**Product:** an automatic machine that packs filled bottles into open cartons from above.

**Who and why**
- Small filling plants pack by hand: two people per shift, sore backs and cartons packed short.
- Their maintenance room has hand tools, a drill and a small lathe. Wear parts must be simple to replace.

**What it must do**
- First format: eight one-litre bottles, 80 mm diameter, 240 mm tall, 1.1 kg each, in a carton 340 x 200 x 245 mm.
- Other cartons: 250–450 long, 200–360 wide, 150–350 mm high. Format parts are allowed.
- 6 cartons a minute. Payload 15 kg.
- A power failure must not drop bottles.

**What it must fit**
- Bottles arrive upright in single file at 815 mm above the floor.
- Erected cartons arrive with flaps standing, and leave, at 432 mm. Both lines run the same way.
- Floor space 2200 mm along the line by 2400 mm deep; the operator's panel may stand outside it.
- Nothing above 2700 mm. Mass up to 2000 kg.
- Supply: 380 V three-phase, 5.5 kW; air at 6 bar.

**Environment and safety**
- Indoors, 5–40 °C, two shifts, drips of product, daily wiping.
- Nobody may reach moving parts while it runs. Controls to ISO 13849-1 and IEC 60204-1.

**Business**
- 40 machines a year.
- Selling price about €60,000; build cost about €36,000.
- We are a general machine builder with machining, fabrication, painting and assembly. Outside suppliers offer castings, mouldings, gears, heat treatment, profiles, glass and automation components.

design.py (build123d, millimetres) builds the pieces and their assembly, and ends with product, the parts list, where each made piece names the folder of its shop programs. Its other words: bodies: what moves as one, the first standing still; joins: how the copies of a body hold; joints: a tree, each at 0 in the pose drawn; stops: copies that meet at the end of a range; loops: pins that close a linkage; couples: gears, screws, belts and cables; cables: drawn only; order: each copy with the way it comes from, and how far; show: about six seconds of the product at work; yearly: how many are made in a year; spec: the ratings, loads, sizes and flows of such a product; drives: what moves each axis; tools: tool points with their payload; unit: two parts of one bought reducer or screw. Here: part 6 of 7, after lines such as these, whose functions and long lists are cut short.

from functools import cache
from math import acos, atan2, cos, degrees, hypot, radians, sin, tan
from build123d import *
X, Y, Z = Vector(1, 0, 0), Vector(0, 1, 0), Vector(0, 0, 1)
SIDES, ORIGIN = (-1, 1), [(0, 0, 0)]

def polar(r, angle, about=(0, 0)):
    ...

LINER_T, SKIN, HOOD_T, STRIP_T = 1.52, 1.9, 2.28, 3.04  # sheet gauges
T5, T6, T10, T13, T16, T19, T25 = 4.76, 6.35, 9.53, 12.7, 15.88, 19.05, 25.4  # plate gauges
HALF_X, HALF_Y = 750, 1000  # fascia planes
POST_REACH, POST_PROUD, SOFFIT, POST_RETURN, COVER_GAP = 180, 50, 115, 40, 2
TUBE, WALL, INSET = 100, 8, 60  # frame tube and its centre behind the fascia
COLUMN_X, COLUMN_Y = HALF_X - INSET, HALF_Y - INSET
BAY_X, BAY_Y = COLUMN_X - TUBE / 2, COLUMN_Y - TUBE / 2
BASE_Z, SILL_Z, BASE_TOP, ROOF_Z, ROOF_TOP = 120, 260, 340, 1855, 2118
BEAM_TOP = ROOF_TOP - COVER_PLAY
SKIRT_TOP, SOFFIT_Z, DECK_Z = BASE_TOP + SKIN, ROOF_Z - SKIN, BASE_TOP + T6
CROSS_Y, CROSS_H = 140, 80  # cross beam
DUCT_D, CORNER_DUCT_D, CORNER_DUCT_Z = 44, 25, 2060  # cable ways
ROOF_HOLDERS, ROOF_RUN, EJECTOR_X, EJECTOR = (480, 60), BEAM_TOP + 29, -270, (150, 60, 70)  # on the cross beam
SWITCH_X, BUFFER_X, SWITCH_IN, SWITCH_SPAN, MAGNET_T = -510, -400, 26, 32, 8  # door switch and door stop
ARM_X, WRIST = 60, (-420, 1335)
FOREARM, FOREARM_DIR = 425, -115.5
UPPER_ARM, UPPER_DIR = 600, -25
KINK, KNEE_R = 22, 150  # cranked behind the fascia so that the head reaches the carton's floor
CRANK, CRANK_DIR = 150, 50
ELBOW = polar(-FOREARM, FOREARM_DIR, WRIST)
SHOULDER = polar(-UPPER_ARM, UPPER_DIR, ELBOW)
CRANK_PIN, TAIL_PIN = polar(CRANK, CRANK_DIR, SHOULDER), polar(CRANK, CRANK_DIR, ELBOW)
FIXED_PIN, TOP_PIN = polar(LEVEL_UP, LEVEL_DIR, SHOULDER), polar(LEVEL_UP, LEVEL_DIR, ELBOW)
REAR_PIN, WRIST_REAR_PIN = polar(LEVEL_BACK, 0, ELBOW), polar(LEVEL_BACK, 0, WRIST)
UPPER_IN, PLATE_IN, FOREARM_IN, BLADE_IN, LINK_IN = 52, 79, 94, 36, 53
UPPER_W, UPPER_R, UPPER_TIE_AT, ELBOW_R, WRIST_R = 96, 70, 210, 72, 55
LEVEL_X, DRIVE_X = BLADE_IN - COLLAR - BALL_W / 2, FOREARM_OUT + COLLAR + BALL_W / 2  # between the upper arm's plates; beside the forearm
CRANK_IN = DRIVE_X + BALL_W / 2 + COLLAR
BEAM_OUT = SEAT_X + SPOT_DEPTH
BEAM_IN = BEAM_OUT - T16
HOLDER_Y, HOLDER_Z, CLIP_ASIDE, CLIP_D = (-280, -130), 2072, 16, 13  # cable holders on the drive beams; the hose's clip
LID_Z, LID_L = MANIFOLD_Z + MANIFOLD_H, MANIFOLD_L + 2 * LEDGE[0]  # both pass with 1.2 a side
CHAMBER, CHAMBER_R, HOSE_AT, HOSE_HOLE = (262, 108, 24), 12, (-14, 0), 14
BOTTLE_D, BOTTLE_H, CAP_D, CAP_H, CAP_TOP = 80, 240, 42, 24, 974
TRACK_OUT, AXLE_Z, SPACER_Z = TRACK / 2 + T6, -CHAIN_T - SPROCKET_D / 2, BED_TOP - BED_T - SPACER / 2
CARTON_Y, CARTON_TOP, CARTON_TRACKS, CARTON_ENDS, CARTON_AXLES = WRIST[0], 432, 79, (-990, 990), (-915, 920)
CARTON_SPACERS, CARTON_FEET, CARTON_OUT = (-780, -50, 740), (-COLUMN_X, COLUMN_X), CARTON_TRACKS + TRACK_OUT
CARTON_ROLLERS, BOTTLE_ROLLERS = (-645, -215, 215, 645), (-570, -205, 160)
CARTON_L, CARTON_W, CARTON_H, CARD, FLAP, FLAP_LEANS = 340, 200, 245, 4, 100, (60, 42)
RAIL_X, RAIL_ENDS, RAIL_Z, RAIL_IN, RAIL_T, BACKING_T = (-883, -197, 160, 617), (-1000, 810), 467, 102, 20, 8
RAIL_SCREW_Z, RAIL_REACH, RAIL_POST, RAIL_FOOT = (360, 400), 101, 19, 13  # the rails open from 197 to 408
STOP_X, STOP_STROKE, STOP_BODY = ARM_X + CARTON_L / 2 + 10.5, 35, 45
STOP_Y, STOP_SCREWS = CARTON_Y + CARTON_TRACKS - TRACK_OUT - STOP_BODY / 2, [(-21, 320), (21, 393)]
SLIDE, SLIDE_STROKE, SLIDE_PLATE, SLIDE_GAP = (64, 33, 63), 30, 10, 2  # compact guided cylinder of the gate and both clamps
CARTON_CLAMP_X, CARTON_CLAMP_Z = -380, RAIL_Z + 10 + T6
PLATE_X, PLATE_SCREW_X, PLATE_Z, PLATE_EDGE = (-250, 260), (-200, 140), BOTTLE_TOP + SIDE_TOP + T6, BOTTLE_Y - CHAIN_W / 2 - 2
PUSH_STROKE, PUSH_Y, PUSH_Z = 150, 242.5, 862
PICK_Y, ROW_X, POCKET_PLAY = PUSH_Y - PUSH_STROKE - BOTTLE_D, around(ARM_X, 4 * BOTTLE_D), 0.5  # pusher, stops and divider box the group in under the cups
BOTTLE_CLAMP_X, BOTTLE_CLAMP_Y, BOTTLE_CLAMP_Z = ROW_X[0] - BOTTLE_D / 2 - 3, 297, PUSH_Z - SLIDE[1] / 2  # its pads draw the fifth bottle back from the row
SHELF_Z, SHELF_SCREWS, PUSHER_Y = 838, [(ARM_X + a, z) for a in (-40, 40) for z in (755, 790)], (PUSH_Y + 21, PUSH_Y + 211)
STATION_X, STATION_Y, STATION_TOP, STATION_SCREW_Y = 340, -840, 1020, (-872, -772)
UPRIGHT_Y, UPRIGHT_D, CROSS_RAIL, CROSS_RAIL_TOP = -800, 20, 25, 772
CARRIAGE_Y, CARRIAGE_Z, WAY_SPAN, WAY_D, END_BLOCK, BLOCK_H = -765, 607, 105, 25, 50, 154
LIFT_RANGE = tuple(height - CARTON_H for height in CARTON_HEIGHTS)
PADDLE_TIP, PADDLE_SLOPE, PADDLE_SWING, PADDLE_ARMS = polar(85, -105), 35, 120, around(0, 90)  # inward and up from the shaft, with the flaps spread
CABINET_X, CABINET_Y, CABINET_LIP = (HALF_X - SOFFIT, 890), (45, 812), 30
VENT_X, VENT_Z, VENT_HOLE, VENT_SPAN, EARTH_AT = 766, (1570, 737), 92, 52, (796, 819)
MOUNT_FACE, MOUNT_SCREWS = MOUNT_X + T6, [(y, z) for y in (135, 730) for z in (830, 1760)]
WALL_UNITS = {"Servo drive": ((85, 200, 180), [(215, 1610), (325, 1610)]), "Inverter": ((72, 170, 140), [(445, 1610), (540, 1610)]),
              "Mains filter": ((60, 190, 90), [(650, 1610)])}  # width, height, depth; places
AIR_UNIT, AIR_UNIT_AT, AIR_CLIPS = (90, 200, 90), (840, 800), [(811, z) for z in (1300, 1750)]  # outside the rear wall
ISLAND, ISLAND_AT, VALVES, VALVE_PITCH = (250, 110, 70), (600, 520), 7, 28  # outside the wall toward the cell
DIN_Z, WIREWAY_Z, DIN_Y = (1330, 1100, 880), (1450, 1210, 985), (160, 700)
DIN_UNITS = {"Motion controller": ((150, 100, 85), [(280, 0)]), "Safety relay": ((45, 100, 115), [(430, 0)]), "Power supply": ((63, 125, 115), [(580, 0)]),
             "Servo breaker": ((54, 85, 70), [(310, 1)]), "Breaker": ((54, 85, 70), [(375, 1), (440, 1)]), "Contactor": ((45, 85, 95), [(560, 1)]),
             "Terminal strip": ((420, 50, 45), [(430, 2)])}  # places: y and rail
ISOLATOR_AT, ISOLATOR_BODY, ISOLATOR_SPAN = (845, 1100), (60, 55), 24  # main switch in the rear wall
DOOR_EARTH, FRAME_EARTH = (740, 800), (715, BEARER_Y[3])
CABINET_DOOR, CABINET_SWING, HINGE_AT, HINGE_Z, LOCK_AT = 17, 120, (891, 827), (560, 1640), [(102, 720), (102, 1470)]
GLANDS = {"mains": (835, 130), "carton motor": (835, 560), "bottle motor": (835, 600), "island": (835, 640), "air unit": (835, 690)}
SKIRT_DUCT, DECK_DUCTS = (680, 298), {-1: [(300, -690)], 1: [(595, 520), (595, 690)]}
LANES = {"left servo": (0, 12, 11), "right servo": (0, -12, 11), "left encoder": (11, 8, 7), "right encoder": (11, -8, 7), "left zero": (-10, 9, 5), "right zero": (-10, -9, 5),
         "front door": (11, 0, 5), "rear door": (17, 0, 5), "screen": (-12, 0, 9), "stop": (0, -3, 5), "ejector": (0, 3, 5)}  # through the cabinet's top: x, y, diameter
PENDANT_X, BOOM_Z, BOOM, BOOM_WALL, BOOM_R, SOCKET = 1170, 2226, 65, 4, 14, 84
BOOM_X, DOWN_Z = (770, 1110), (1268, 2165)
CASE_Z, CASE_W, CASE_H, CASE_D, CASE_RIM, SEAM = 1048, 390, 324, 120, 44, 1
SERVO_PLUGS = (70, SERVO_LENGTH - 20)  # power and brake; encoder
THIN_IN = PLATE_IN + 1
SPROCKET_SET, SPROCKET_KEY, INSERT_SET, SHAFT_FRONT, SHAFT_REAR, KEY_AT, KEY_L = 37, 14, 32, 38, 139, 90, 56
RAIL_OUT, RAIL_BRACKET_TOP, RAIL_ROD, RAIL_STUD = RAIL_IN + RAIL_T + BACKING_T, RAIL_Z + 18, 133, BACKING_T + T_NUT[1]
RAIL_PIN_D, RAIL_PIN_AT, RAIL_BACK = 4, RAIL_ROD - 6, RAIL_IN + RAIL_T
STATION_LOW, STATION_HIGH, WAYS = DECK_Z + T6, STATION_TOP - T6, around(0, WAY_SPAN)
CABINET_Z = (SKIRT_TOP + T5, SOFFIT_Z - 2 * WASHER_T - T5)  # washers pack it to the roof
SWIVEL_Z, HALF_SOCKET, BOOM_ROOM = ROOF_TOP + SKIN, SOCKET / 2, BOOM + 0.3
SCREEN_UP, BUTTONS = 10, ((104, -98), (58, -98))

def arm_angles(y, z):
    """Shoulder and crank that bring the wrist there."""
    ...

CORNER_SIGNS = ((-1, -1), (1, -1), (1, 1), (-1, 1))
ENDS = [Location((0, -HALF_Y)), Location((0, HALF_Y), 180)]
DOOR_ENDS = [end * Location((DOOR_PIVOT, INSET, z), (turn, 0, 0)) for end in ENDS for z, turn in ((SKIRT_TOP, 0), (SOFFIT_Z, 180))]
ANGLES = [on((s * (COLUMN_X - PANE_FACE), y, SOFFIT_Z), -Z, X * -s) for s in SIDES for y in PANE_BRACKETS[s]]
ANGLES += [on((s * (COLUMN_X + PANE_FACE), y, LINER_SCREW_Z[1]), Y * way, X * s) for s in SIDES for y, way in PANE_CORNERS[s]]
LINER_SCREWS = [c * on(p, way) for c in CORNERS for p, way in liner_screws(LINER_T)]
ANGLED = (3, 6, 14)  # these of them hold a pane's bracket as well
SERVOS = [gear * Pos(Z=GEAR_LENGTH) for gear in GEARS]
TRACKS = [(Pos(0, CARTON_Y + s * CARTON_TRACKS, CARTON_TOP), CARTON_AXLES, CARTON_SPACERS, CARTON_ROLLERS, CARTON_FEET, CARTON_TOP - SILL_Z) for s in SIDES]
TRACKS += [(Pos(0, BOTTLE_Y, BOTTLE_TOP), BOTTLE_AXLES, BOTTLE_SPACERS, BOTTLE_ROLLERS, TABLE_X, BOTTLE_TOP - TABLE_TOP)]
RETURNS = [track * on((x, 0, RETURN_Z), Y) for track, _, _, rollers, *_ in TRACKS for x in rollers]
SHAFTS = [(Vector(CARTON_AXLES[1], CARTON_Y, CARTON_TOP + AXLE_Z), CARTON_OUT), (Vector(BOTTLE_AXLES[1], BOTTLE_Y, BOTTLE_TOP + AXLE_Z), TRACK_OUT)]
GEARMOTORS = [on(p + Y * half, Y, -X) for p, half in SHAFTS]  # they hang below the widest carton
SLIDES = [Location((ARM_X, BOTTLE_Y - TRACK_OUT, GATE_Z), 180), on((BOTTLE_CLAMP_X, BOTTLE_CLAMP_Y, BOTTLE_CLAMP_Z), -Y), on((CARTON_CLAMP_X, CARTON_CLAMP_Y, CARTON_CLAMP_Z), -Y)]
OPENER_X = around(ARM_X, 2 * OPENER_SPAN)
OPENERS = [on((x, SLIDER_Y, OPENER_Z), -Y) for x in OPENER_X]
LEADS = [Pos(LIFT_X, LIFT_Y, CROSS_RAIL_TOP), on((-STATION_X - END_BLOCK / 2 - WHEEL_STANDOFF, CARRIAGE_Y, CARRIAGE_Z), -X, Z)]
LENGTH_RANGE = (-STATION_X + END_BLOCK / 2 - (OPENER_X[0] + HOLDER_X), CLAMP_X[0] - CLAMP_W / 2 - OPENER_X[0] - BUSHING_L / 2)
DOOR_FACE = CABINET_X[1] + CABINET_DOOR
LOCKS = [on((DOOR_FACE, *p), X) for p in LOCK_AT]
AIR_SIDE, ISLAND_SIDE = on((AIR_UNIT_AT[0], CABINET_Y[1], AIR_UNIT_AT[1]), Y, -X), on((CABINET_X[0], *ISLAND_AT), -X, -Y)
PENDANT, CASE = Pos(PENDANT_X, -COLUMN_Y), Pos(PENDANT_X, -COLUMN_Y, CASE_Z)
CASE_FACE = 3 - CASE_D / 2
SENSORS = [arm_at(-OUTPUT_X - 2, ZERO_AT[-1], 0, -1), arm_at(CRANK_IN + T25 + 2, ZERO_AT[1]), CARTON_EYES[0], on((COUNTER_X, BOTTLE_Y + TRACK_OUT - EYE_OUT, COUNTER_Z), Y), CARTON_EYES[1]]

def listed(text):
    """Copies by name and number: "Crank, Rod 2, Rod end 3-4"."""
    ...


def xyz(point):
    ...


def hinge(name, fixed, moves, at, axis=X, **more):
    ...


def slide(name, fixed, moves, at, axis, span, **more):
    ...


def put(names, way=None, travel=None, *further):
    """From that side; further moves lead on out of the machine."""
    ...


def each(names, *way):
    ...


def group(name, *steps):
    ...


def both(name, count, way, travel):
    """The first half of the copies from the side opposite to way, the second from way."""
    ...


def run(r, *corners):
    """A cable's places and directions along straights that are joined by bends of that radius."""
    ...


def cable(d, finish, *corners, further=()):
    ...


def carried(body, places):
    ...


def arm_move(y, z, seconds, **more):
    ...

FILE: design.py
PACK_DROP = CAP_TOP - BOTTLE_H - CARTON_TOP - CARD
PICK_Z, CARRY_Z, DOOR_SWING = WRIST[1] + PLATE_Z + BOTTLE_H - CAP_TOP, 1520, 90
HEAD_UP, RAIL_RANGE = arm_angles(WRIST[0], CARRY_Z), (RAIL_OUT - CARTON_OUT - RAIL_REACH, RAIL_OUT + RAIL_PIN_AT - RAIL_PIN_D / 2 - CARTON_OUT - RAIL_REACH - RAIL_POST)
JOINTS = [
    hinge("shoulder", "frame", "upper arm", (ARM_X, *SHOULDER), range=[-40, 40]),
    hinge("crank", "frame", "crank", (ARM_X + CRANK_IN, *SHOULDER), range=[-12, 70]),  # the controller also keeps the elbow between 50 and 158 degrees and the head clear of the station
    hinge("left rotor", "frame", "left rotor", SERVOS[0].position),
    hinge("right rotor", "frame", "right rotor", SERVOS[1].position),
    hinge("elbow", "upper arm", "forearm", (ARM_X, *ELBOW)),
    hinge("wrist", "forearm", "head", (ARM_X, *WRIST)),
    hinge("drive rod", "crank", "drive rod", (ARM_X + DRIVE_X, *CRANK_PIN)),
    hinge("elbow plate", "upper arm", "elbow plate", (ARM_X + THIN_IN, *ELBOW)),
    hinge("levelling rod", "frame", "levelling rod", (ARM_X + LEVEL_X, *FIXED_PIN)),
    hinge("lower link", "elbow plate", "lower link", (ARM_X + LINK_IN, *REAR_PIN)),
    slide("release", "head", "bottles", (ARM_X, WRIST[0], CAP_TOP), -Z, (0, PACK_DROP), comes_out=True, holds_by=listed("Suction cup 1, Bottle cap 1")),  # vacuum holds each bottle with 64 N
    slide("carton", "frame", "carton", (ARM_X, CARTON_Y, CARTON_TOP), -X, (0, 1300), loose=True, after={**HEAD_UP, "left opener": PADDLE_SWING, "right opener": PADDLE_SWING}),  # the chains carry it in along +x
    hinge("carton conveyor", "frame", "carton shaft", SHAFTS[0][0], Y),
    hinge("bottle conveyor", "frame", "bottle shaft", SHAFTS[1][0], Y),
    *[hinge(name, "frame", name, (track * Pos(axles[0], 0, AXLE_Z)).position, Y) for name, (track, axles, *_) in zip(("front idler", "rear idler", "bottle idler"), TRACKS)],
    *[hinge(f"return roller {k}", "frame", f"return roller {k}", place.position, Y) for k, place in enumerate(RETURNS, 1)],
    slide("carton stop", "frame", "stop rod", (STOP_X, STOP_Y, 400), -Z, (0, STOP_STROKE)),
    slide("pusher", "frame", "pusher", (ARM_X, 300, PUSH_Z), -Y, (0, PUSH_STROKE), after={"gate": SLIDE_STROKE}),
    *[slide(name, fixed, name, (place * Pos(0, SLIDE[1] / 2, -20)).position, way, (0, SLIDE_STROKE))
      for place, (name, fixed, way) in zip(SLIDES, (("gate", "frame", -Z), ("bottle clamp", "frame", -Y), ("carton clamp", "rear rail", -Y)))],
    slide("station height", "frame", "carriage", (-STATION_X, UPRIGHT_Y, CARRIAGE_Z), Z, LIFT_RANGE),
    slide("station length", "carriage", "slider", (OPENER_X[0], CARRIAGE_Y, CARRIAGE_Z + WAYS[1]), X, LENGTH_RANGE),
    hinge("height wheel", "frame", "height screw", LEADS[0].position, Z, holds_by=listed("Lead screw 1, Lead nut 1")),
    hinge("length wheel", "carriage", "length screw", LEADS[1].position, X, holds_by=listed("Lead screw 2, Lead nut 2")),
    hinge("left opener", "slider", "left paddle", OPENERS[0].position, -Y, range=[0, PADDLE_SWING], after=HEAD_UP),
    hinge("right opener", "carriage", "right paddle", OPENERS[1].position, Y, range=[0, PADDLE_SWING], after=HEAD_UP),
    *[slide(f"{side} rail", "frame", f"{side} rail", (RAIL_X[1], CARTON_Y + s * (CARTON_OUT + RAIL_REACH), RAIL_Z), Y * -s, RAIL_RANGE, holds_by=listed(f"Rail clamp screw {k}, Rail rod {k}"))
      for side, s, k in (("front", -1, 2), ("rear", 1, 6))],
    hinge("pendant arm", "frame", "pendant arm", (COLUMN_X, -COLUMN_Y, SWIVEL_Z + 30), Z, range=[-135, 45], holds_by=listed("Swivel set screw, Swivel base")),
    hinge("pendant", "pendant arm", "pendant", (PENDANT_X, -COLUMN_Y, CASE_Z + CASE_H / 2), Z, range=[-170, 170], holds_by=listed("Case coupling, Pendant case")),
    hinge("front door", "frame", "front door", DOOR_ENDS[0].position, Z, range=[0, DOOR_SWING], holds_by="hand"),  # each door's switch latches it shut
    hinge("rear door", "frame", "rear door", DOOR_ENDS[2].position, Z, range=[0, DOOR_SWING], holds_by="hand"),
    hinge("cabinet door", "frame", "cabinet door", (*HINGE_AT, HINGE_Z[0]), Z, range=[0, CABINET_SWING], holds_by="hand", lifts_off=True, after={"lock": 90, "upper lock": 90}),
    *[hinge(name, "cabinet door", name, LOCKS[k - 1].position, X, range=[0, 90], holds_by=listed(f"Lock barrel {k}, Lock spindle {k}")) for k, name in ((1, "lock"), (2, "upper lock"))],
]

CORNER_WAYS = [Vector(a, b) for a, b in CORNER_SIGNS]
LINER_WAYS = [Plane(p).z_dir for p in LINER_SCREWS]


def pivot_screw(number, name, way, travel):
    return [put(f"Pivot washer {number}", way, 10), put(f"{name} pivot screw", way, travel)]


def rod_steps(k, sleeves):
    along = Vector(0, *polar(1, UPPER_DIR))
    ends = [step for n, way in ((2 * k - 1, -along), (2 * k, along)) for step in (
        group(f"eye {n}", put(f"Rod end {n}, Rod end ball {n}"), put(f"Rod nut {n}", -way, 30)), put(f"@eye {n}", way, 30))]
    return [put(f"Rod {k}"), *ends, *[put(name, way, 90) for name, way in sleeves]]


def track_steps(k, plate):
    """One slat chain track, built on its front plate."""
    first, before, rollers = 2 * k - 1 if k < 3 else 1, len(CARTON_ROLLERS) * (k - 1), len(TRACKS[k - 1][3])
    n, screws, returns = 2 * (6 * (k - 1) + before), 6 + rollers, f"{before + 1}-{before + rollers}"
    return [put(f"{plate} {first}"), put(f"Track spacer {3 * k - 2}-{3 * k}, Track foot {2 * k - 1}-{2 * k}, Idler axle {k}, Return axle {returns}", Y, 20), put(f"Track screw {n + 1}-{n + screws}", -Y, 25),
            put(f"Idler {k}, Return roller {returns}", Y, 100), put(f"{plate} {first + 1}", Y, 20), put(f"Track screw {n + screws + 1}-{n + 2 * screws}", Y, 25)]


def conveyor_drive_steps(k, shaft, keys, sprockets):
    return [put(f"Flange bolt {2 * k - 1}-{2 * k}", Y, 40), put(f"Gearmotor bolt {4 * k - 3}-{4 * k}", -Y, 35), put(f"Sprocket {sprockets}", Z, 140),
            group(f"shaft {k}", put(shaft), put(f"Key {keys}", Z, 10)), put(f"@shaft {k}", Y, 450), put(f"Flange bearing {k}, Bearing insert {k}", -Y, 50), put(f"Flange nut {2 * k - 1}-{2 * k}", -Y, 20),
            put(f"Gearmotor {k}, Gearmotor output {k}", Y, 150), *[put(f"Flange nut {4 * k + n}", Y, 16, X * aside, Z * 200) for n, aside in enumerate((-45, 45, 45, -45), 1)],
            put(f"Sprocket screw {sprockets}, Insert screw {k}", Z, 20)]


def opener_steps(k):
    return [put(f"Opener case {k}, Opener hub {k}", -Y, 45), put(f"Opener screw {4 * k - 3}-{4 * k}", -Y, 85),
            group(f"paddle {k}", put(f"Paddle shaft {k}"), put(f"Paddle arm {2 * k - 1}-{2 * k}", X * -SIDES[k - 1], 30), put(f"Paddle {k}", -Z, 20)), put(f"@paddle {k}", Y, 30), put(f"Paddle screw {k}", Z, 15)]


def thrust_steps(k, way, aside):
    return [put(f"Thrust washer {k}", way, 50), put(f"Thrust collar {k}", way, 50), put(f"Collar pin {k}", aside, 25)]


def clamp_steps(k, name):
    return [group(name, put(f"Slide cylinder {k}, Slide rods {k}"), put(f"Clamp pad {2 * k - 3}-{2 * k - 2}", -Y, 12)), put(f"@{name}", Z, 60), put(f"Slide screw {2 * k - 1}-{2 * k}", Z, 45)]


def sensor_steps(k, sensor, way):
    return [put(f"Sensor nut {2 * k - 1}", Z, 80), put(sensor, way, 60), put(f"Sensor nut {2 * k}", way, 75)]

def door_steps(k, out):
    a, b = 2 * k - 1, 2 * k
    return [group(f"door {k}", put(f"Door glass {k}, Door patch {a}-{b}"), put(f"Door pivot {a}", -Z, 30), put(f"Door pivot {b}", Z, 30),
                  group(f"bar {k}", put(f"Door bar {k}"), put(f"Bar standoff {a}-{b}", -out, 20), put(f"Bar plug {a}", -Z, 15), put(f"Bar plug {b}", Z, 15)),
                  put(f"Bar pad {a}-{b}", out, 10), put(f"@bar {k}", out, 20), put(f"Bar button {a}-{b}", -out, 15), put(f"Bar screw {a}-{b}", -out, 35), put(f"Door magnet {k}", -out, 10)),
            put(f"@door {k}", out, 150), *[put(f"Door pivot screw {4 * k - n}", up, 60, out * reach) for n, up, reach in ((3, Z, 150), (2, Z, -150), (1, -Z, -150), (0, -Z, 150))]]


ORDER = [
    # the welded frame
    put("Column 1-4"), put("Base end beam 1-2", -Z, 300), put("Base side beam 1-2", -Z, 200), put("Foot plate 1-4", -Z, 30), put("Gusset 1, Gusset 4", X, 130), put("Gusset 2-3", -X, 130),
    put("Bearer 1-5", Z, 100), put("Front roof beam, Rear roof beam", Z, 270), put("Left roof beam, Right roof beam", Z, 270), put("Cross beam", Z, 100), put("Drive beam, Right drive beam", Z, 270), put("Column cap 1-4", Z, 20),
    *[step for k in range(1, 5) for step in (group(f"foot {k}", put(f"Levelling foot {k}"), put(f"Foot nut {k}", Z, 90)), put(f"@foot {k}", -Z, 80))],
    # the arm
    put("Reducer case 1, Reducer output 1, Reducer input 1", -X, 45, Z * 300), put("Reducer screw 1-12", -X, 140, Z * 300),
    put("Output dowel 1", X, 20, Z * 300), put("Zero flag", X, 30, Z * 300), put("Drive hub", X, 30, Z * 300), put("Hub screw 1-11", X, 155, Z * 300),
    *[group(f"{side} upper arm", put(f"Upper arm plate {k}"), put(f"Elbow pin {k}", way, 100), put(f"Elbow pin bolt {4 * k - 3}-{4 * k}", way, 35))
      for side, k, way in (("left", 1, X), ("right", 2, -X))],
    *[group(f"{side} drop bar", put(f"{side.title()} drop bar"), put(f"Drop bar diamond pin {k}", -Z, 15), put(f"Wrist pin {k}", way, 80), put(f"Wrist pin bolt {4 * k - 3}-{4 * k}", way, 45), put(f"Wrist pin nut {4 * k - 3}-{4 * k}", -way, 15))
      for side, k, way in (("left", 1, X), ("right", 2, -X))],
    group("hood", put("Hood"), put("Ledge 1-2", Y, 170)),
    group("wrist", put("Head plate"), put("Drop bar dowel 1-2", Z, 15), put("@hood", Z, 100), put("Wrist foot", Z, 15), put("Hood screw 1-4, Wrist foot screw 1-2", Z, 25), put("@left drop bar", Z, 20), put("@right drop bar", Z, 20), put("Drop bar screw 1-4", -Z, 35),
          put("Wrist bracket dowel, Wrist bracket diamond pin", X, 25), put("Wrist bracket", X, 20), put("Wrist bracket screw 1-2", X, 35)),
    *[group(name.lower(), put(name), put(f"Tie dowel {k}", -X, 20), put(f"Tie dowel {k + 1}", X, 20)) for name, k in (("Upper arm tie", 1), ("Forearm tie", 3))],
    *[group(f"{side} forearm", put(f"{side.title()} forearm plate"), put(f"Elbow drum {k}", way, 25), put(f"Bearing inner {2 * k - 1}, Bearing outer {2 * k - 1}", way, 50),
            put(f"Bearing inner {2 * k}, Bearing outer {2 * k}", way, 35), put(f"Bearing inner {k + 4}, Bearing outer {k + 4}", way, 20)) for side, k, way in (("left", 1, -X), ("right", 2, X))],
    group("elbow plate", put("Elbow plate"), put("Thin bearing inner, Thin bearing outer", -X, 15), put("Bearing retainer", -X, 10), put("Retainer screw 1-6", -X, 15)),
    group("lower link", put("Lower link"), put("Link bearing inner 1-2, Link bearing outer 1-2", -X, 15), put("Elbow link sleeve, Wrist link sleeve", X, 20)),
    group("spacer", put("Shoulder spacer"), put("Shoulder dowel 1", -X, 20), put("Shoulder dowel 2", X, 20)),
    group("arm", put("@left upper arm"), put("@spacer", X, 40), put("@upper arm tie", X, 20), put("@right upper arm", X, 40),
          *both("Upper tie screw", 8, X, 40), put("Long spacer", -X, 65), put("@left forearm", -X, 50), put("Locknut 1", -X, 20), put("@wrist", X, 30), put("Locknut 3", -X, 15), put("@forearm tie", X, 20),
          put("@elbow plate", X, 65), put("Short spacer", X, 55), put("@right forearm", X, 50), put("Locknut 2, Locknut 4", X, 20), *both("Forearm tie screw", 8, X, 35),
          put("Wrist shim", X, 20), put("Elbow cap 1, Wrist cap 1", -X, 20), put("Elbow cap 2, Wrist cap 2", X, 20), *both("Elbow cap screw", 12, X, 50), *both("Wrist cap bolt", 8, X, 30),
          put("@lower link", Y, 120), *pivot_screw(5, "Rear", -X, 45), *pivot_screw(6, "Wrist", -X, 40),
          put("Hose clip", X, 15), put("Hose clip screw", X, 20),
          put("Tie bush 1", Vector(0, *polar(-1, UPPER_DIR - KINK)), 50), put("Tie bush 2", Vector(0, *polar(-1, FOREARM_DIR)), 50)),
    put("@arm", X, 35, Z * 200, X * -35, Z * 800),
    group("stub", put("Shoulder stub"), put("Roller bearing inner, Roller bearing outer", X, 35), put("Circlip", X, 10)), put("@stub", X, 175, Z * 300), put("Shoulder bolt 1-6", X, 310, Z * 300),
    group("crank", put("Reducer case 2, Reducer output 2, Reducer input 2"), put("Output dowel 2", -X, 20), put("Crank", -X, 30), put("Crank screw 1-11", -X, 40)),
    {**put("@crank", X, 75, Z * 300), "turn": {"at": xyz((ARM_X, *SHOULDER)), "axis": xyz(X), "angle": -CRANK_DIR}}, put("Reducer screw 13-23", X, 140, Z * 300),
    put("Axis buffer 1-2", X, 16, Z * 300), put("Axis buffer 3-4", -X, 16, Z * 300),
    *[step for k, way in ((1, -X), (2, X)) for step in (group(f"motor {k}", put(f"Servo stator {k}, Servo rotor {k}"), put(f"Motor key {k}", Z * way.X, 10)),
                                                         put(f"@motor {k}", way, 57, Z * 300), put(f"Servo screw {4 * k - 3}-{4 * k}", way, 215, Z * 300))],
    group("bracket", put("Bracket foot"), put("Levelling bracket", Y, 20)), put("@bracket", Y, 20, Z * 120), put("Bracket screw 1-4", Y, 25),
    group("drive rod", *rod_steps(1, (("Rod sleeve 1", X), ("Rod sleeve 2", -X)))), put("@drive rod", Z, 400), *pivot_screw(1, "Crank", -X, 55), *pivot_screw(2, "Tail", X, 55),
    group("levelling rod", *rod_steps(2, (("Rod sleeve 3", X), ("Top sleeve", X)))), put("@levelling rod", Z, 300), *pivot_screw(3, "Fixed", -X, 50), *pivot_screw(4, "Top", -X, 95),
    *sensor_steps(1, "Zero switch 1", -X), *sensor_steps(2, "Zero switch 2", X), *both("Cable holder", 4, X, 15),
    put("Cable holder 5-6, Vacuum ejector", Z, 15), put("Ejector screw 1-2", Z, 15), put("Column bush", -Y, 48, Z * 100),
    # covers and decks
    *both("End skirt", 2, Y, 130), put("Left skirt", -X, 130), put("Right skirt", X, 130),
    put("Fascia shim 1-12", Z, 10), *both("End fascia", 2, Y, 130), put("Left fascia", -X, 130), put("Right fascia", X, 130), put("Fascia screw 1-12", Z, 20),
    *[step for k, (lid, way) in enumerate(zip(("Post lid 1", "Pendant post lid", "Post lid 2", "Post lid 3"), CORNER_WAYS), 1)
      for step in (group(f"post {k}", put(f"Post cover {k}"), put(lid, Z, 10), put(f"Post sole {k}", -Z, 10), *[put(f"Clinch nut {n + 1}", -LINER_WAYS[n], 8) for n in range(4 * k - 4, 4 * k)]),
                   put(f"@post {k}", way, 280), put(f"Post liner {k}", -way, 280),
                   put(f"Sole shim {2 * k - 1}-{2 * k}", -way, 100), put(f"Sole bolt {2 * k - 1}-{2 * k}", -Z, 27, way * 200))],
    put("Lid screw 1-6", Z, 15), *[put(f"Liner screw {k}", way, 15) for k, way in enumerate((way for n, way in enumerate(LINER_WAYS) if n not in ANGLED), 1)],
    put("Skirt screw 1-6", Z, 200), put("Skirt screw 7-14", Z, 200), put("Rear deck", Z, 30, Y * -80, X * -1500), put("Front deck", Z, 30, Y * 80, X * -1500), put("Deck screw 1-10", Z, 30),
    put("Duct bush 1, Duct bush 3-5", Z, 30), put("Duct bush 2", X, 30),
    # the carton conveyor
    group("rear track", *track_steps(2, "Carton side plate"), put("Stop cylinder, Stop rod", -Y, 20), put("Stop screw 1-2", Y, 20)),
    group("front track", *track_steps(1, "Carton side plate")),
    put("@rear track", Z, 200), put("@front track", Z, 200), put("Track foot screw 1-8", Z, 200), *conveyor_drive_steps(1, "Carton drive shaft", "1-3", "1-2"),
    put("Carton bed 1-2", Z, 60), put("Bed screw 1-6", Z, 60), put("Carton wear strip 1-2", Z, 60), put("Wear strip screw 1-4", Z, 60), {"put": listed("Carton chain 1-2"), "in_place": "threaded"},
    *both("Rail bracket", 8, Y, 20), *both("Rail bracket screw", 16, Y, 25),
    *[step for k, way, more in ((1, -Y, ()), (2, Y, (put("Carton eye post 1-2, Carton clamp shelf", Y, 20),))) for step in (
        group(f"rail {k}", put(f"Rail backing {k}"), *more, put(f"Rail rod {4 * k - 3}-{4 * k}", way, 30), put(f"Rail nut {4 * k - 3}-{4 * k}", -way, 15),
              put(f"Guide rail {k}", X, RAIL_ENDS[1] - RAIL_ENDS[0]), put(f"Rail anchor pin {k}", way, 30)), put(f"@rail {k}", -way, 55, Z * 100))],
    put("Rail pin 1-8", X, 20), put("Rail clamp screw 1-8", Z, 20), *sensor_steps(3, "Photocell 1", Y), *sensor_steps(5, "Photocell 3", Y), *clamp_steps(3, "carton clamp"),
    # the grouping table and the bottle conveyor
    group("table", put("Table leg 1-4"), put("Table foot 1-4", -Z, 20), put("Table beam 1-2", Z, 20), put("Table rail 1", Z, 50), put("Table rail 2", Y, 50), put("Rivet nut 1-4", Z, 20), put("Rivet nut 5-6", -Y, 20)),
    put("@table", Z, 50, X * 200, Y * 1300), put("Anchor screw 1-8", Z, 15),
    group("bottle track", *track_steps(3, "Bottle side plate"), *conveyor_drive_steps(2, "Bottle drive shaft", "4-5", "3")),
    put("@bottle track", Z, 100), put("Track foot screw 9-12", Z, 200), put("Bottle bed", Z, 30), put("Bed screw 7-9", Z, 200),
    put("Bottle wear strip", Z, 30), put("Wear strip screw 5-6", Z, 30), {"put": listed("Bottle chain"), "in_place": "threaded"},
    *[step for k, way in ((1, -Y), (2, Y)) for step in (group(f"guide {k}", put(f"Guide post {2 * k - 1}-{2 * k}"), put(f"Guide rod {2 * k - 1}-{2 * k}", -way, 20)), put(f"@guide {k}", way, 30))],
    put("Counter post", Y, 20), put("Post screw 1-4", -Y, 20), put("Post screw 5-10", Y, 20), *sensor_steps(4, "Photocell 2", Y), put("Splice plate", -Y, 10), put("Splice screw 1-4", -Y, 12),
    group("gate", put("Slide cylinder 1, Slide rods 1"), put("Gate", Z, 10), put("Gate screw 1-2", Z, 60)), put("@gate", -Y, 40), put("Slide screw 1-2", -Y, 45),
    put("Grouping plate", -Y, 60), put("Grouping plate screw 1-2", -Y, 25),
    put("Front stop, End stop, Lane divider", Z, 20), put("Front stop screw 1-2, End stop screw 1-2, Divider screw 1-2", Z, 60),
    put("Pusher shelf, Bottle clamp shelf", Y, 20), put("Shelf screw 1-6", Y, 20), *clamp_steps(2, "bottle clamp"),
    group("pusher", put("Pusher cylinder, Pusher rods"), put("Pusher plate", -Y, 20), put("Pusher plate screw 1-2", -Y, 20)), put("@pusher", Z, 80), put("Pusher cylinder screw 1-4", Z, 60),
    # the head, and a carton to set the station by
    put("Hose bush", Z, 25),
    group("manifold", put("Manifold"), put("Flow valve 1-8", Z, 40), put("Manifold seal", Z, 10), put("Manifold lid", Z, 10), put("Manifold screw 1-8, Hose fitting", Z, 20), put("Cup stem 1-8", -Z, 15), put("Suction cup 1-8", -Z, 20)),
    put("@manifold", Y, 180), *both("Thumb screw", 2, X, 25),
    put("Carton", -X, 1300),
    # the carton station
    group("nut plate", put("Centre plate"), put("Nut shelf", -Y, 20), put("Shelf gusset 1-2", -Y, 20)),
    *[group(f"{side} slider", put(f"{side.title()} slider plate"), put(f"Linear bushing {2 * k - 1}-{2 * k}", -Y, 20), put(f"Bushing screw {8 * k - 7}-{8 * k}", -Y, 55), *opener_steps(k), *more)
      for side, k, more in (("left", 1, (put("Nut holder", -Y, 20), put("Slider screw 1-2", Y, 30))), ("right", 2, ()))],
    group("carriage", put("Way 1-2"), put("Clamp block 1-2", X, 350), put("@right slider", X, 200), put("Slider screw 3-4", Y, 30), put("@left slider", -X, 290),
          put("Lead screw 2, Lead nut 2", -X, 260), put("Lead nut screw 3-4", -X, 20), *both("End block", 2, X, 160), *both("Way screw", 8, Z, 20), put("Wheel standoff", -X, 110), put("Screw journal 2", -X, 65),
          put("Standoff screw 1-2", -X, 85), *thrust_steps(2, -X, -Y), put("Length handwheel", -X, 40), put("Handwheel screw 2", -Y, 15), put("@nut plate", -Y, 20), put("Centre plate screw 1-4", -Y, 25)),
    group("station", put("Station post 1-2"), put("Station foot 1-2", -Z, 20), put("Station top 1-2", Z, 20), put("Station rail", -Y, 40),
          group("uprights", put("@carriage"), put("Upright 1-2", Z, 350), *both("Stop collar", 2, Z, 260), put("Collar screw 1-2", Y, 12)), put("@uprights", Y, 120), *both("Upright screw", 4, Z, 25),
          put("Lead screw 1, Lead nut 1", -Z, 300), put("Lead nut screw 1-2", -Z, 20), put("Screw journal 1", Z, 65), put("Journal screw 1-2", Z, 50), *thrust_steps(1, Z, -Y),
          put("Height handwheel", Z, 40), put("Handwheel screw 1", -Y, 15)),
    put("Station base rail", Z, 30), put("Base rail screw 1-2", Z, 200), put("@station", Z, 150, Y * -900), *each("Anchor screw 9-12", Z, 15),
    *[{**put(f"Bottle {k + row}, Bottle cap {k + row}", -Z, 8, *inward, Y * back, X * 600), "aside": {"Carton-1": [-500, 0, 0]}}
      for row, back in ((0, 250), (1, 170)) for k, inward in ((1, [X * BOTTLE_D]), (7, [X * -BOTTLE_D]), (3, []), (5, []))],
    # the cabinet and the side panes
    group("panel", put("Mounting plate"), put("Servo drive 1-2, Inverter 1-2, Mains filter, DIN rail 1-3, Wireway 1-3", X, 20), put("Panel screw 1-22", X, 12),
          put("Motion controller, Safety relay, Power supply, Servo breaker, Breaker 1-2, Contactor, Terminal strip", X, 30)),
    group("cabinet", put("Cabinet shell"), put("Cabinet top", Z, 10), put("Cabinet floor", -Z, 10), put("Cabinet lip 1-2, Plate standoff 1-4", X, 20), put("Hinge pin half 1-2", Y, 20), put("Gland 1-5", -Z, 15),
          put("Air unit, Hose clip 2-3", Y, 20), put("Wall screw 1-2, Hose clip screw 2-3", Y, 15), put("Wall nut 1-2, Clip nut 1-2", -Y, 60, X * 150),
          put("Earth stud 1", -Y, 25), *[put(name, Y, 60, X * 150) for name in ("Earth nut 1", "Earth lug 1", "Earth nut 2")], put("Filter fan", -Y, 55), put("Vent screw 5-8", -Y, 20), put("Vent nut 5-8", Y, 60)),
    put("@cabinet", X, 130), put("Packing washer 1-2", -X, 70), put("Packing washer 3-4", -X, 70), put("Cabinet screw 1-2", Z, 60, X * 300), put("Cabinet screw 3-4", -Z, 60, X * 300),
    put("Earth lug 3", Z, 10), put("Frame earth screw", Z, 20), put("Cable entry", -Z, 30), put("Valve island", -X, 20), put("Wall screw 3-4", -X, 15), put("Wall nut 3-4", X, 20),
    *[put(f"Pane {part} {numbers}", -Z, 60, way * 200) for part in ("bracket", "bracket screw") for numbers, way in (("1-3", -X), ("4-5", X))],
    put("Pane pad 1-3", -X, 10), put("Pane pad 4-5", X, 10), put("Left pane", -X, 100), put("Right pane", X, 100),
    *[put(f"Pane {part} {numbers}", way, 25) for part in ("button", "screw") for numbers, way in (("1-3", -X), ("4-5", X))],
    *[step for k, angle in enumerate(map(Plane, ANGLES[5:]), 6) for step in (put(f"Pane pad {k}", angle.x_dir, 10), put(f"Pane bracket {k}", angle.x_dir, 60), put(f"Pane bracket screw {k}", angle.z_dir, 50),
                                                                             *[put(f"Pane {part} {k}", -angle.x_dir, 25, Z * -150, angle.x_dir * 300) for part in ("button", "screw")])],
    put("Pane bracket nut", Y, 45, X * 250), put("Exit filter", -Y, 20, X * 200), put("Vent screw 1-4", -Y, 20, X * 200), put("Vent nut 1-4", Y, 30, X * 250), put("@panel", X, 260), put("Mounting plate screw 1-4", X, 25),
    put("Isolator", -Y, 30, X * 100), put("Isolator handle", Y, 25), put("Isolator screw 1-4", Y, 20),
    group("cabinet door", put("Cabinet door"), put("Hinge socket half 1-2", Y, 20), put("Door seal", -X, 25), *[put(f"Lock barrel {k}, Lock spindle {k}", X, 40) for k in (1, 2)], put("Barrel nut 1-2", -X, 25),
          put("Lock cam 1-2", -X, 10), put("Lock cam screw 1-2", -X, 15), put("Earth stud 2", X, 25), *[put(name, -X, 25) for name in ("Earth nut 3", "Earth lug 2", "Earth nut 4")]),
    put("@cabinet door", Z, 40, Y * 6.5, X * 60),
    # the pendant
    put("Swivel base", Z, 20), put("Swivel screw 1-4", Z, 25), put("Swivel head", Z, 40), put("Swivel set screw", Y, 35), put("Boom tube", X, 60), put("Boom elbow", X, 65), put("Boom screw 1-4", -Z, 15),
    put("Drop tube", -Z, 65), put("Boom screw 5-8", -X, 15),
    put("Case coupling, Pendant case, Corner cap 1-4, Case handle 1-2, Screen bezel, Screen, Stop button, Key switch", -Z, 65), put("Boom screw 9-12", -X, 15),
    # the doors
    put("Door switch 1-2, Door stop 1-2", -Z, 20), put("Door switch screw 1-8", -Z, 15), *door_steps(1, -Y), *door_steps(2, Y),
]

#   3 x 380 V 50 Hz, 5.5 kW, fused at 20 A by the plant: gland and terminals, cable 13; main switch and on to each breaker, cable 11 (4 x 2.5 mm2).
#     Servo breaker C16, contactor and mains filter, cable 11; on to both servo drives (5.4 A each, 14 A peak), cable 9 (4 x 1.5 mm2).
#     Breaker 1, C10, to both inverters (1.5 A) and breaker 2, C10, to the power supply: cable 9.
#   Earth: from the terminals to a stud each on cabinet and door and a screw in the frame, through the DIN rail to the mounting plate, and by the fourth core of each motor cable.
#   24 V 10 A from the power supply: controller with the screen 1.3 A, safety relay 0.2 A; through the fused terminals two brakes 0.6 A each, valves 0.4 A, sensors 0.3 A, fan 0.25 A.
#   Air 6 bar, all outside the cabinet: filter regulator, and from there tube 10 to the valve island and to the ejector on the roof.
# Loads and inputs
#   Shoulder and crank motor with their brakes: servo drive 1 and 2, cable 11 (4 x 1.5 and 2 x 0.75 mm2); their encoders: the same drives, cable 7.
#   Carton and bottle conveyor: inverter 1 and 2, cable 9. Zero switches: controller inputs, cable 5. Screen: controller, cable 9.
#   Stop button and both door switches: safety relay, a two-channel cable 5 each; its fourth input pair takes the switches of the line's guards.
#     It has the drives ramp down at once, and after 0.5 s drops the contactor, the brakes, the torque of both drives and both inverters, and the dump valve.
#     The ejector's check valve and the cups' flow valves keep the bottles on. On a power failure the brakes give 800 N m at the joints, under the reducers' peak.
#   Key switch: the safety relay's reset input, by cable 4 inside the pendant and two more cores of the stop button's cable.
#   Pusher, gate, both clamps, carton stop and flap openers: valve island, two tubes 6 each: its inputs, cable 5.
#   Suction cups: ejector, hose 10. The controller sets drives, inverters, island and ejector, and lowers the head only once both openers report spread.
# The openings under the side panes take the line's conveyors; the line's guards close them.
POWER, SIGNAL, EARTH, AIR = "#3a3c40 rubber", "#8a8d90 rubber", "#9aa820 rubber", "clear"
UNDER_Z, ON_DECK = SILL_Z - 55, DECK_Z + 6  # below the chains' sag
SLACK_BENDS = [(DECK_DUCTS[1][0][0], DECK_DUCTS[-1][0][1], UNDER_Z - sag) for sag in (30, 60)]  # the openers' lines hang loose under the deck, with length for the station's travel


def panel(out, y, z):
    return MOUNT_FACE + out, y, z


def terminal(name, side, y, out):
    """On the top (1) or the underside (-1) of a unit in the cabinet."""
    size, places = {**WALL_UNITS, **DIN_UNITS}[name]
    z = places[0][1]
    return panel(out, y, (DIN_Z[z] if name in DIN_UNITS else z) + side * size[1] / 2)


def wire(d, start, end, z, finish=SIGNAL):
    """Between two units, by way of that height."""
    return cable(d, finish, start, *([(start[0], start[1], z), (end[0], end[1], z)] if start[1] != end[1] else []), end)


def riser(name, z, top=None):
    """Up from that height through the cabinet's top and the right roof beam."""
    a, b, _ = LANES[name]
    return [(COLUMN_X + a, CROSS_Y + b, z), (COLUMN_X + a, CROSS_Y + b, top or ROOF_RUN + a)]


def over_roof(name, side, y):
    """Along the top of the cross beam, and forward beside a drive beam."""
    a, b, _ = LANES[name]
    x = ARM_X + side * (BEAM_OUT + 23)
    return [(x, CROSS_Y + b, ROOF_RUN + a), (x, 50, ROOF_RUN + a), (x, -70, HOLDER_Z + a), (x, y, HOLDER_Z + a)]


def servo_cable(name, k, out, plug, reach, turn_z):
    y = WALL_UNITS["Servo drive"][1][k][0]
    start, end = terminal("Servo drive", 1, y, out), (SERVOS[k] * Pos(reach, 0, SERVO_PLUGS[plug])).position
    return cable(LANES[name][2], POWER, start, (start[0], y, turn_z), *riser(name, turn_z), *over_roof(name, SIDES[k], end.Y + 320), end + Y * 90, end)


def from_controller(name, z, top=None):
    return [(COLUMN_X + LANES[name][0], 205, z), *riser(name, z, top)]


def from_relay(name, top):
    x = COLUMN_X + LANES[name][0]
    return [terminal("Safety relay", 1, 430, x - MOUNT_FACE), (x, 430, WIREWAY_Z[0]), *riser(name, WIREWAY_Z[0], top)]


def zero_cable(name, k, z):
    end = (SENSORS[k] * Pos(Z=80)).position
    return cable(5, SIGNAL, *from_controller(name, z), *over_roof(name, SIDES[k], end.Y + 260), end + Vector(SIDES[k] * 30, 80), end + X * SIDES[k] * 30, end)


def door_cable(name, k):
    """It lies on the fascias, and hangs down the end beam's inner face into the back of the switch."""
    s, z, end = SIDES[k], ROOF_TOP + SKIN + 4, (ENDS[k] * Pos(SWITCH_X, INSET + SWITCH_IN + 12, SOFFIT_Z - 18)).position
    along = [(BAY_X - 80, s * (BAY_Y + 15), z), (end.X + 50, s * (BAY_Y + 15), z)] if s < 0 else []
    inside = s * (HALF_Y - SOFFIT - 11)
    return cable(5, SIGNAL, *from_relay(name, ROOF_RUN + 20), (BAY_X + 20, CROSS_Y + s * 160, z), (BAY_X + 20, s * 780, z), *along, (end.X, inside, z), (end.X, inside, end.Z), end)


def pendant_cable(d, start, aside, *end):
    """Forward inside the right roof beam, up the column and through the pendant's arm."""
    x, y = COLUMN_X + aside, aside - COLUMN_Y
    return cable(d, SIGNAL, *start, (COLUMN_X - 25 + aside, CROSS_Y - 70, CORNER_DUCT_Z), (x, -700, CORNER_DUCT_Z), (x, -COLUMN_Y, CORNER_DUCT_Z), (x, -COLUMN_Y, ROOF_TOP), further=[
        *carried("pendant arm", run(30, (COLUMN_X, y, BOOM_Z - 50), (COLUMN_X, y, BOOM_Z), (PENDANT_X - 38, y, BOOM_Z), (PENDANT_X, y, BOOM_Z - 38), (PENDANT_X, y, DOWN_Z[0]))),
        *carried("pendant", run(3.3 * d, *[(CASE * Pos(p)).position for p in ((0, aside, CASE_H / 2), (0, aside, CASE_H / 2 - 50), *end)]))])


def key_cable():
    """Inside the pendant, from the key switch to the terminals on the stop button's back"""
    (stop, z), (key, _), back = *BUTTONS, CASE_FACE + 40
    lead = cable(4, SIGNAL, *[(CASE * Pos(x, y, z)).position for x, y in ((key, back), (key, 15), (stop - 8, 15), (stop - 8, back))])
    return {**lead, "through": carried("pendant", lead["through"])}


def floor_cable(d, finish, start, gland, z, *corners):
    """From a terminal down through its gland in the cabinet's floor, to that height."""
    return cable(d, finish, start, (start[0], start[1], 780), (*GLANDS[gland], 560), (*GLANDS[gland], z), *corners)


def into_cell(skirt, deck, z):
    """Under the cabinet, through the skirt and up through the rear deck, each so far from its bush's middle."""
    y, low, x, rear = [a + b for a, b in zip(SKIRT_DUCT + DECK_DUCTS[1][1], skirt + deck)]
    return [(HALF_X + 35, y, low), (HALF_X - 60, y, low), (x, rear, low), (x, rear, z)]


ISLAND_X, ISLAND_Z = CABINET_X[0] - 35, ISLAND_AT[1] - ISLAND[1] / 2
VALVE_Y = [ISLAND_AT[0] - ISLAND[0] / 2 + 17 + VALVE_PITCH * k for k in range(VALVES)]


def trio(valve, corners, end=(), further=lambda k: ()):
    """From the island to a cylinder: two tubes, and the lead of its switches between them."""
    return [cable(d, finish, *[Vector(p) + Vector(7 * k, -7 * k) for p in ((ISLAND_X, VALVE_Y[valve], ISLAND_Z), *corners)], *[Vector(p) + X * 7 * k for p in end], further=further(k))
            for k, d, finish in ((-1, 6, AIR), (0, 5, SIGNAL), (1, 6, AIR))]


def under_deck(valve, x, y, z, *bends):
    a, b = polar(9 * (valve - 1), 45, DECK_DUCTS[1][0])
    return [(ISLAND_X, VALVE_Y[valve], ISLAND_Z - 25), (a, b, DECK_Z + 40), (a, b, UNDER_Z), *bends, (x, y, UNDER_Z), (x, y, z)]


def on_deck(valve, x, y):
    return [(ISLAND_X, VALVE_Y[valve], ON_DECK), (x, VALVE_Y[valve], ON_DECK), (x, y, ON_DECK)]


def opener_lines(n):
    def further(k):
        port, body = (OPENERS[n] * (Pos(18 * k, 52, 35) if k else Pos(29, 44, 35))).position, ("slider", "carriage")[n]
        return [(body, (port.X, -700, CARRIAGE_Z + 60), Z), (body, (port.X, -712, port.Z), Z), (body, (port.X, (port.Y - 712) / 2, port.Z + 31), -Y), (body, port, -Z)]
    return trio(n + 1, under_deck(n + 1, *polar(5 * SIDES[n], 45, DECK_DUCTS[-1][0]), DECK_Z + 30, SLACK_BENDS[n]), further=further)


def onto_rail(point):
    """Out of a loop that lets the rear rail open."""
    return [("rear rail", point + Y * 20, -Y), ("rear rail", point, -Y)]


def eye_cable(y, plug, *corners, further=()):
    return cable(5, SIGNAL, (ISLAND_X - 18, y, ISLAND_Z), (ISLAND_X - 18, y, ON_DECK + 6), (plug.X, y, ON_DECK + 6), *corners, further=further)


def on_upper_arm(depth, along, aside):
    """By the cranked arm's first leg, or from the elbow back along its second."""
    origin, angle = (SHOULDER, UPPER_DIR + KINK) if along > 0 else (ELBOW, UPPER_DIR - KINK)
    return "upper arm", (ARM_X + depth, *polar(aside, angle + 90, polar(along, angle, origin))), (0, *polar(1, angle))


def on_forearm(along):
    return "forearm", (ARM_X + HOSE_AT[0], *polar(along, FOREARM_DIR, ELBOW)), (0, *polar(1, FOREARM_DIR))


def past_pivot(body, at, heading, out):
    """The hose swings round the outside of a pivot, and so has length for its whole range."""
    return body, (ARM_X + HOSE_AT[0], *polar(out, heading + 90, at)), (0, *polar(1, heading))


HOSE_X, HOSE_OVER, HOSE_END = ARM_X - BEAM_OUT - 38, BEAM_TOP - 2, (ARM_X + HOSE_AT[0], WRIST[0] + HOSE_AT[1], LID_Z + T6 + 8)
EJECTOR_END, AIR_RISER = EJECTOR_X + EJECTOR[0] / 2, (AIR_CLIPS[0][0] - CLIP_ASIDE, CABINET_Y[1] + CLIP_D / 2 + 0.1)
AIR_PORTS = [(AIR_SIDE * Pos(p)).position for p in ((-28, 10, 42), (-28, 10, 16), (-12, 10, 12), (38, 55, 12))]  # inlet, island, lead, ejector
SLIDE_BACKS = [(place * Pos(0, SLIDE[1] / 2, -SLIDE[2])).position for place in SLIDES]
MOTOR_BOXES = [(place * Pos(50, -140, KEY_AT + 90)).position for place in GEARMOTORS]
EYE_PLUGS = [(place * Pos(Z=80)).position for place in SENSORS[2:]]
ISOLATOR_Y = CABINET_Y[1] - 30
CABLES = [
    cable(13, POWER, (GLANDS["mains"][0] + 300, GLANDS["mains"][1], 7), (*GLANDS["mains"], 7), (*GLANDS["mains"], 560), (MOUNT_FACE + 130, 250, 720), panel(16, 250, 780), terminal("Terminal strip", -1, 250, 16)),
    cable(5, EARTH, terminal("Terminal strip", -1, 228, 24), panel(24, 228, EARTH_AT[1]), (EARTH_AT[0], 130, EARTH_AT[1]), (EARTH_AT[0], CABINET_Y[0] + 20, EARTH_AT[1])),
    cable(5, EARTH, terminal("Terminal strip", -1, 330, 24), panel(24, 330, 800), panel(44, 330, 720), panel(44, 330, 420), (FRAME_EARTH[0], FRAME_EARTH[1] + 10, 390), (FRAME_EARTH[0], FRAME_EARTH[1] + 10, CABINET_Z[0] + 3)),
    cable(5, EARTH, terminal("Terminal strip", -1, 600, 24), panel(24, 600, 825), (820, 700, 825), (820, 700, 720), further=[("cabinet door", (DOOR_FACE - 20, *DOOR_EARTH), X)]),
    cable(11, POWER, terminal("Terminal strip", 1, 630, 22), panel(22, 630, 945), (ISOLATOR_AT[0], 630, 945), (ISOLATOR_AT[0], ISOLATOR_Y, 945), (ISOLATOR_AT[0], ISOLATOR_Y, ISOLATOR_AT[1] - ISOLATOR_BODY[0] / 2)),
    *[cable(11, POWER, (ISOLATOR_AT[0], ISOLATOR_Y + aside, ISOLATOR_AT[1] + ISOLATOR_BODY[0] / 2), (ISOLATOR_AT[0], ISOLATOR_Y + aside, WIREWAY_Z[1] + 8), panel(out, ISOLATOR_Y + aside, WIREWAY_Z[1] + 8),
            panel(out, y, WIREWAY_Z[1] + 8), terminal(name, 1, y, out)) for name, y, out, aside in (("Servo breaker", 295, 22, 12), ("Breaker", 385, 34, 0), ("Breaker", 430, 46, -12))],
    wire(11, terminal("Servo breaker", -1, 295, 24), terminal("Contactor", -1, 565, 24), WIREWAY_Z[2], POWER),
    cable(11, POWER, terminal("Contactor", 1, 565, 54), panel(54, 565, WIREWAY_Z[1]), panel(54, 655, WIREWAY_Z[1]), terminal("Mains filter", -1, 655, 54)),
    *[wire(9, terminal("Mains filter", 1, 650, out), terminal("Servo drive", 1, y, out), z, POWER) for y, out, z in ((245, 70, 1754), (355, 80, 1744))],
    *[cable(9, POWER, terminal("Breaker", -1, 385, out), panel(out, 385, WIREWAY_Z[2]), panel(out, y, WIREWAY_Z[2]), terminal("Inverter", -1, y, out)) for y, out in ((475, 47), (520, 37))],
    cable(9, POWER, terminal("Breaker", -1, 430, 34), panel(34, 430, WIREWAY_Z[2] - 10), panel(34, 610, WIREWAY_Z[2] - 10), terminal("Power supply", -1, 610, 34)),
    *[wire(5, terminal("Power supply", -1, 565, out), terminal(name, -1, y, out), WIREWAY_Z[1]) for name, y, out in (("Safety relay", 430, 54), ("Motion controller", 340, 19))],
    wire(4, terminal("Safety relay", -1, 430, 28), terminal("Contactor", 1, 565, 28), WIREWAY_Z[1]),
    *[wire(5, terminal("Motion controller", 1, y, 64), terminal("Servo drive", -1, y, 64), 0) for y in (250, 340)],
    *[wire(5, terminal("Motion controller", 1, start, 64), terminal("Inverter", -1, y, 64), z) for start, y, z in ((320, 420, 1420), (305, 515, 1410))],
    *[wire(4, terminal("Safety relay", 1, 430, out), terminal(name, -1, y, out), 1490) for name, y, out in (("Servo drive", 225, 72), ("Servo drive", 315, 79), ("Inverter", 465, 86), ("Inverter", 560, 93))],
    *[cable(5, SIGNAL, terminal(name, -1, y, 92), panel(92, y, 1000), panel(50, y, 945), panel(22, y, 935), terminal("Terminal strip", 1, y, 22)) for name, y in (("Safety relay", 415), ("Power supply", 600))],
    cable(8, SIGNAL, terminal("Motion controller", -1, 265, 62), panel(62, 265, 1245), panel(110, 265, 1200), panel(110, 265, 990), panel(50, 265, 945), panel(22, 265, 935), terminal("Terminal strip", 1, 265, 22)),
    cable(4, SIGNAL, terminal("Terminal strip", -1, 280, 22), panel(22, 280, VENT_Z[1] + 20), (VENT_X + 43, 200, VENT_Z[1] + 20), (VENT_X + 43, CABINET_Y[0] + 50, VENT_Z[1] + 20)),
    servo_cable("left servo", 0, 110, 0, 100, 1785), servo_cable("right servo", 1, 110, 0, 100, 1795), servo_cable("left encoder", 0, 150, 1, 85, 1770), servo_cable("right encoder", 1, 150, 1, 85, 1812),
    zero_cable("left zero", 0, DIN_Z[0] + 30), zero_cable("right zero", 1, DIN_Z[0] - 30), door_cable("front door", 0), door_cable("rear door", 1),
    pendant_cable(9, from_controller("screen", DIN_Z[0], CORNER_DUCT_Z), -4, (0, 30, 30), (0, CASE_FACE + 42, 10)),
    pendant_cable(5, from_relay("stop", CORNER_DUCT_Z), 5, (BUTTONS[0][0], 30, -30), (BUTTONS[0][0], 30, BUTTONS[0][1]), (BUTTONS[0][0], CASE_FACE + 40, BUTTONS[0][1])),
    key_cable(),
    cable(5, SIGNAL, terminal("Terminal strip", 1, 232, COLUMN_X - MOUNT_FACE), (COLUMN_X, 232, 935), *riser("ejector", 935), (EJECTOR_END, CROSS_Y + LANES["ejector"][1], ROOF_RUN)),
    floor_cable(9, POWER, terminal("Inverter", -1, 445, 130), "carton motor", UNDER_Z, (MOTOR_BOXES[0].X, 200, UNDER_Z), MOTOR_BOXES[0] + Y * 120, MOTOR_BOXES[0]),
    floor_cable(9, POWER, terminal("Inverter", -1, 540, 130), "bottle motor", SKIRT_DUCT[1] - 10, *into_cell((-7, -10), (-9, -8), 420), (MOTOR_BOXES[1].X, MOTOR_BOXES[1].Y + 90, 420), MOTOR_BOXES[1] + Y * 90, MOTOR_BOXES[1]),
    floor_cable(8, SIGNAL, terminal("Terminal strip", -1, 560, 20), "island", SKIRT_DUCT[1] - 10, *into_cell((6, -10), (9, -6), ISLAND_Z)),
    floor_cable(6, SIGNAL, terminal("Terminal strip", -1, 580, 20), "air unit", 270, (AIR_PORTS[2].X, AIR_PORTS[2].Y, 270), AIR_PORTS[2]),
    cable(12, "#3048b0 rubber", (AIR_PORTS[0].X + 300, AIR_PORTS[0].Y, 6), (AIR_PORTS[0].X, AIR_PORTS[0].Y, 6), AIR_PORTS[0]),
    cable(10, AIR, AIR_PORTS[1], (AIR_PORTS[1].X, AIR_PORTS[1].Y, SKIRT_DUCT[1] + 6), (AIR_PORTS[1].X, SKIRT_DUCT[0] + 40, SKIRT_DUCT[1] + 6), *into_cell((2, 6), (0, 10), ISLAND_Z)),
    cable(10, AIR, AIR_PORTS[3], AIR_PORTS[3] + Z * 100, (*AIR_RISER, 1200), (*AIR_RISER, ROOF_RUN + 20), (BAY_X, 260, ROOF_RUN + 20), (ROOF_HOLDERS[0] + 70, CROSS_Y, ROOF_RUN - 9), (EJECTOR_END, CROSS_Y, ROOF_RUN - 9)),
    cable(10, AIR, (EJECTOR_END - 25, CROSS_Y - EJECTOR[1] / 2, ROOF_RUN), (EJECTOR_END - 25, 50, ROOF_RUN), (HOSE_X, -70, HOLDER_Z), (HOSE_X, -420, HOLDER_Z), (HOSE_X, -600, HOSE_OVER),
          (HOSE_X, SHOULDER[0] - 30, HOSE_OVER), (ARM_X - BEAM_IN + 5, SHOULDER[0] - 30, HOSE_OVER), further=[
              on_upper_arm(-28, 75, 100), *[on_upper_arm(CLIP_D / 2 - UPPER_IN, UPPER_TIE_AT + a, CLIP_ASIDE) for a in (-15, 15)], *[on_upper_arm(HOSE_AT[0], a - UPPER_TIE_AT, 0) for a in (-30, 30)],
              past_pivot("upper arm", ELBOW, (UPPER_DIR - KINK + FOREARM_DIR) / 2, 15), *[on_forearm(FOREARM / 2 + a) for a in (-30, 30)], past_pivot("head", WRIST, (FOREARM_DIR - 90) / 2, -30),
              ("head", (*HOSE_END[:2], WRIST[1] - 130), -Z), ("head", HOSE_END, -Z)]),
    *trio(0, under_deck(0, STOP_X, STOP_Y, 305)), *opener_lines(0), *opener_lines(1),
    *trio(3, [*on_deck(3, ARM_X + 50, SLIDE_BACKS[0].Y), (ARM_X, SLIDE_BACKS[0].Y, ON_DECK), SLIDE_BACKS[0]]),
    *trio(4, [*on_deck(4, ARM_X, 510), (ARM_X, 510, PUSH_Z)], [(ARM_X, PUSHER_Y[1], PUSH_Z)]),
    *trio(5, [*on_deck(5, BOTTLE_CLAMP_X, SLIDE_BACKS[1].Y + 35), SLIDE_BACKS[1] + Y * 35], [SLIDE_BACKS[1]]),
    *trio(6, on_deck(6, CARTON_CLAMP_X, 100), further=lambda k: onto_rail(SLIDE_BACKS[2] + X * 7 * k)),
    *[eye_cable(y, plug, (plug.X, 100, ON_DECK + 6), further=onto_rail(plug)) for y, plug in ((704, EYE_PLUGS[0]), (718, EYE_PLUGS[2]))],
    eye_cable(711, EYE_PLUGS[1], (EYE_PLUGS[1].X, EYE_PLUGS[1].Y + 35, ON_DECK + 6), EYE_PLUGS[1] + Y * 35, EYE_PLUGS[1]),
]

DOWN, UP = [WRIST[1] - (PACK_DROP - 3) * k / 8 for k in range(9)], [PICK_Z + z for z in (2, 12, 24, 36, 65)]

SHOW = [
    arm_move(WRIST[0], (WRIST[1] + CARRY_Z) / 2, 0.2), arm_move(WRIST[0], CARRY_Z, 0.2, carton_clamp=SLIDE_STROKE), arm_move((WRIST[0] + PICK_Y) / 2, CARRY_Z, 0.35, bottle_conveyor=90, carton_conveyor=90),
    arm_move(PICK_Y, CARRY_Z, 0.45, bottle_conveyor=210, carton_conveyor=210), *[arm_move(PICK_Y, z, 0.06) for z in UP[::-1] + UP[1:]], arm_move(PICK_Y, CARRY_Z, 0.15, bottle_clamp=SLIDE_STROKE),
    arm_move((WRIST[0] + PICK_Y) / 2, CARRY_Z, 0.5, gate=SLIDE_STROKE), arm_move(WRIST[0], CARRY_Z, 0.5, pusher=PUSH_STROKE), arm_move(WRIST[0], (WRIST[1] + CARRY_Z) / 2, 0.25, pusher=PUSH_STROKE / 2),
    *[arm_move(WRIST[0], z, 0.25, pusher=0) for z in DOWN[::2]], *[arm_move(WRIST[0], z, 0.12, release=round(z - DOWN[-1], 1)) for z in DOWN[-2::-1]],
    {"move": {"left opener": PADDLE_SWING, "right opener": PADDLE_SWING, "carton stop": STOP_STROKE, "gate": 0}, "seconds": 0.7},
    {"move": {"bottle clamp": 0, "carton clamp": 0}, "seconds": 0.2},
]

product = {
    "name": "Top-load bottle case packer",
    "yearly": 40,
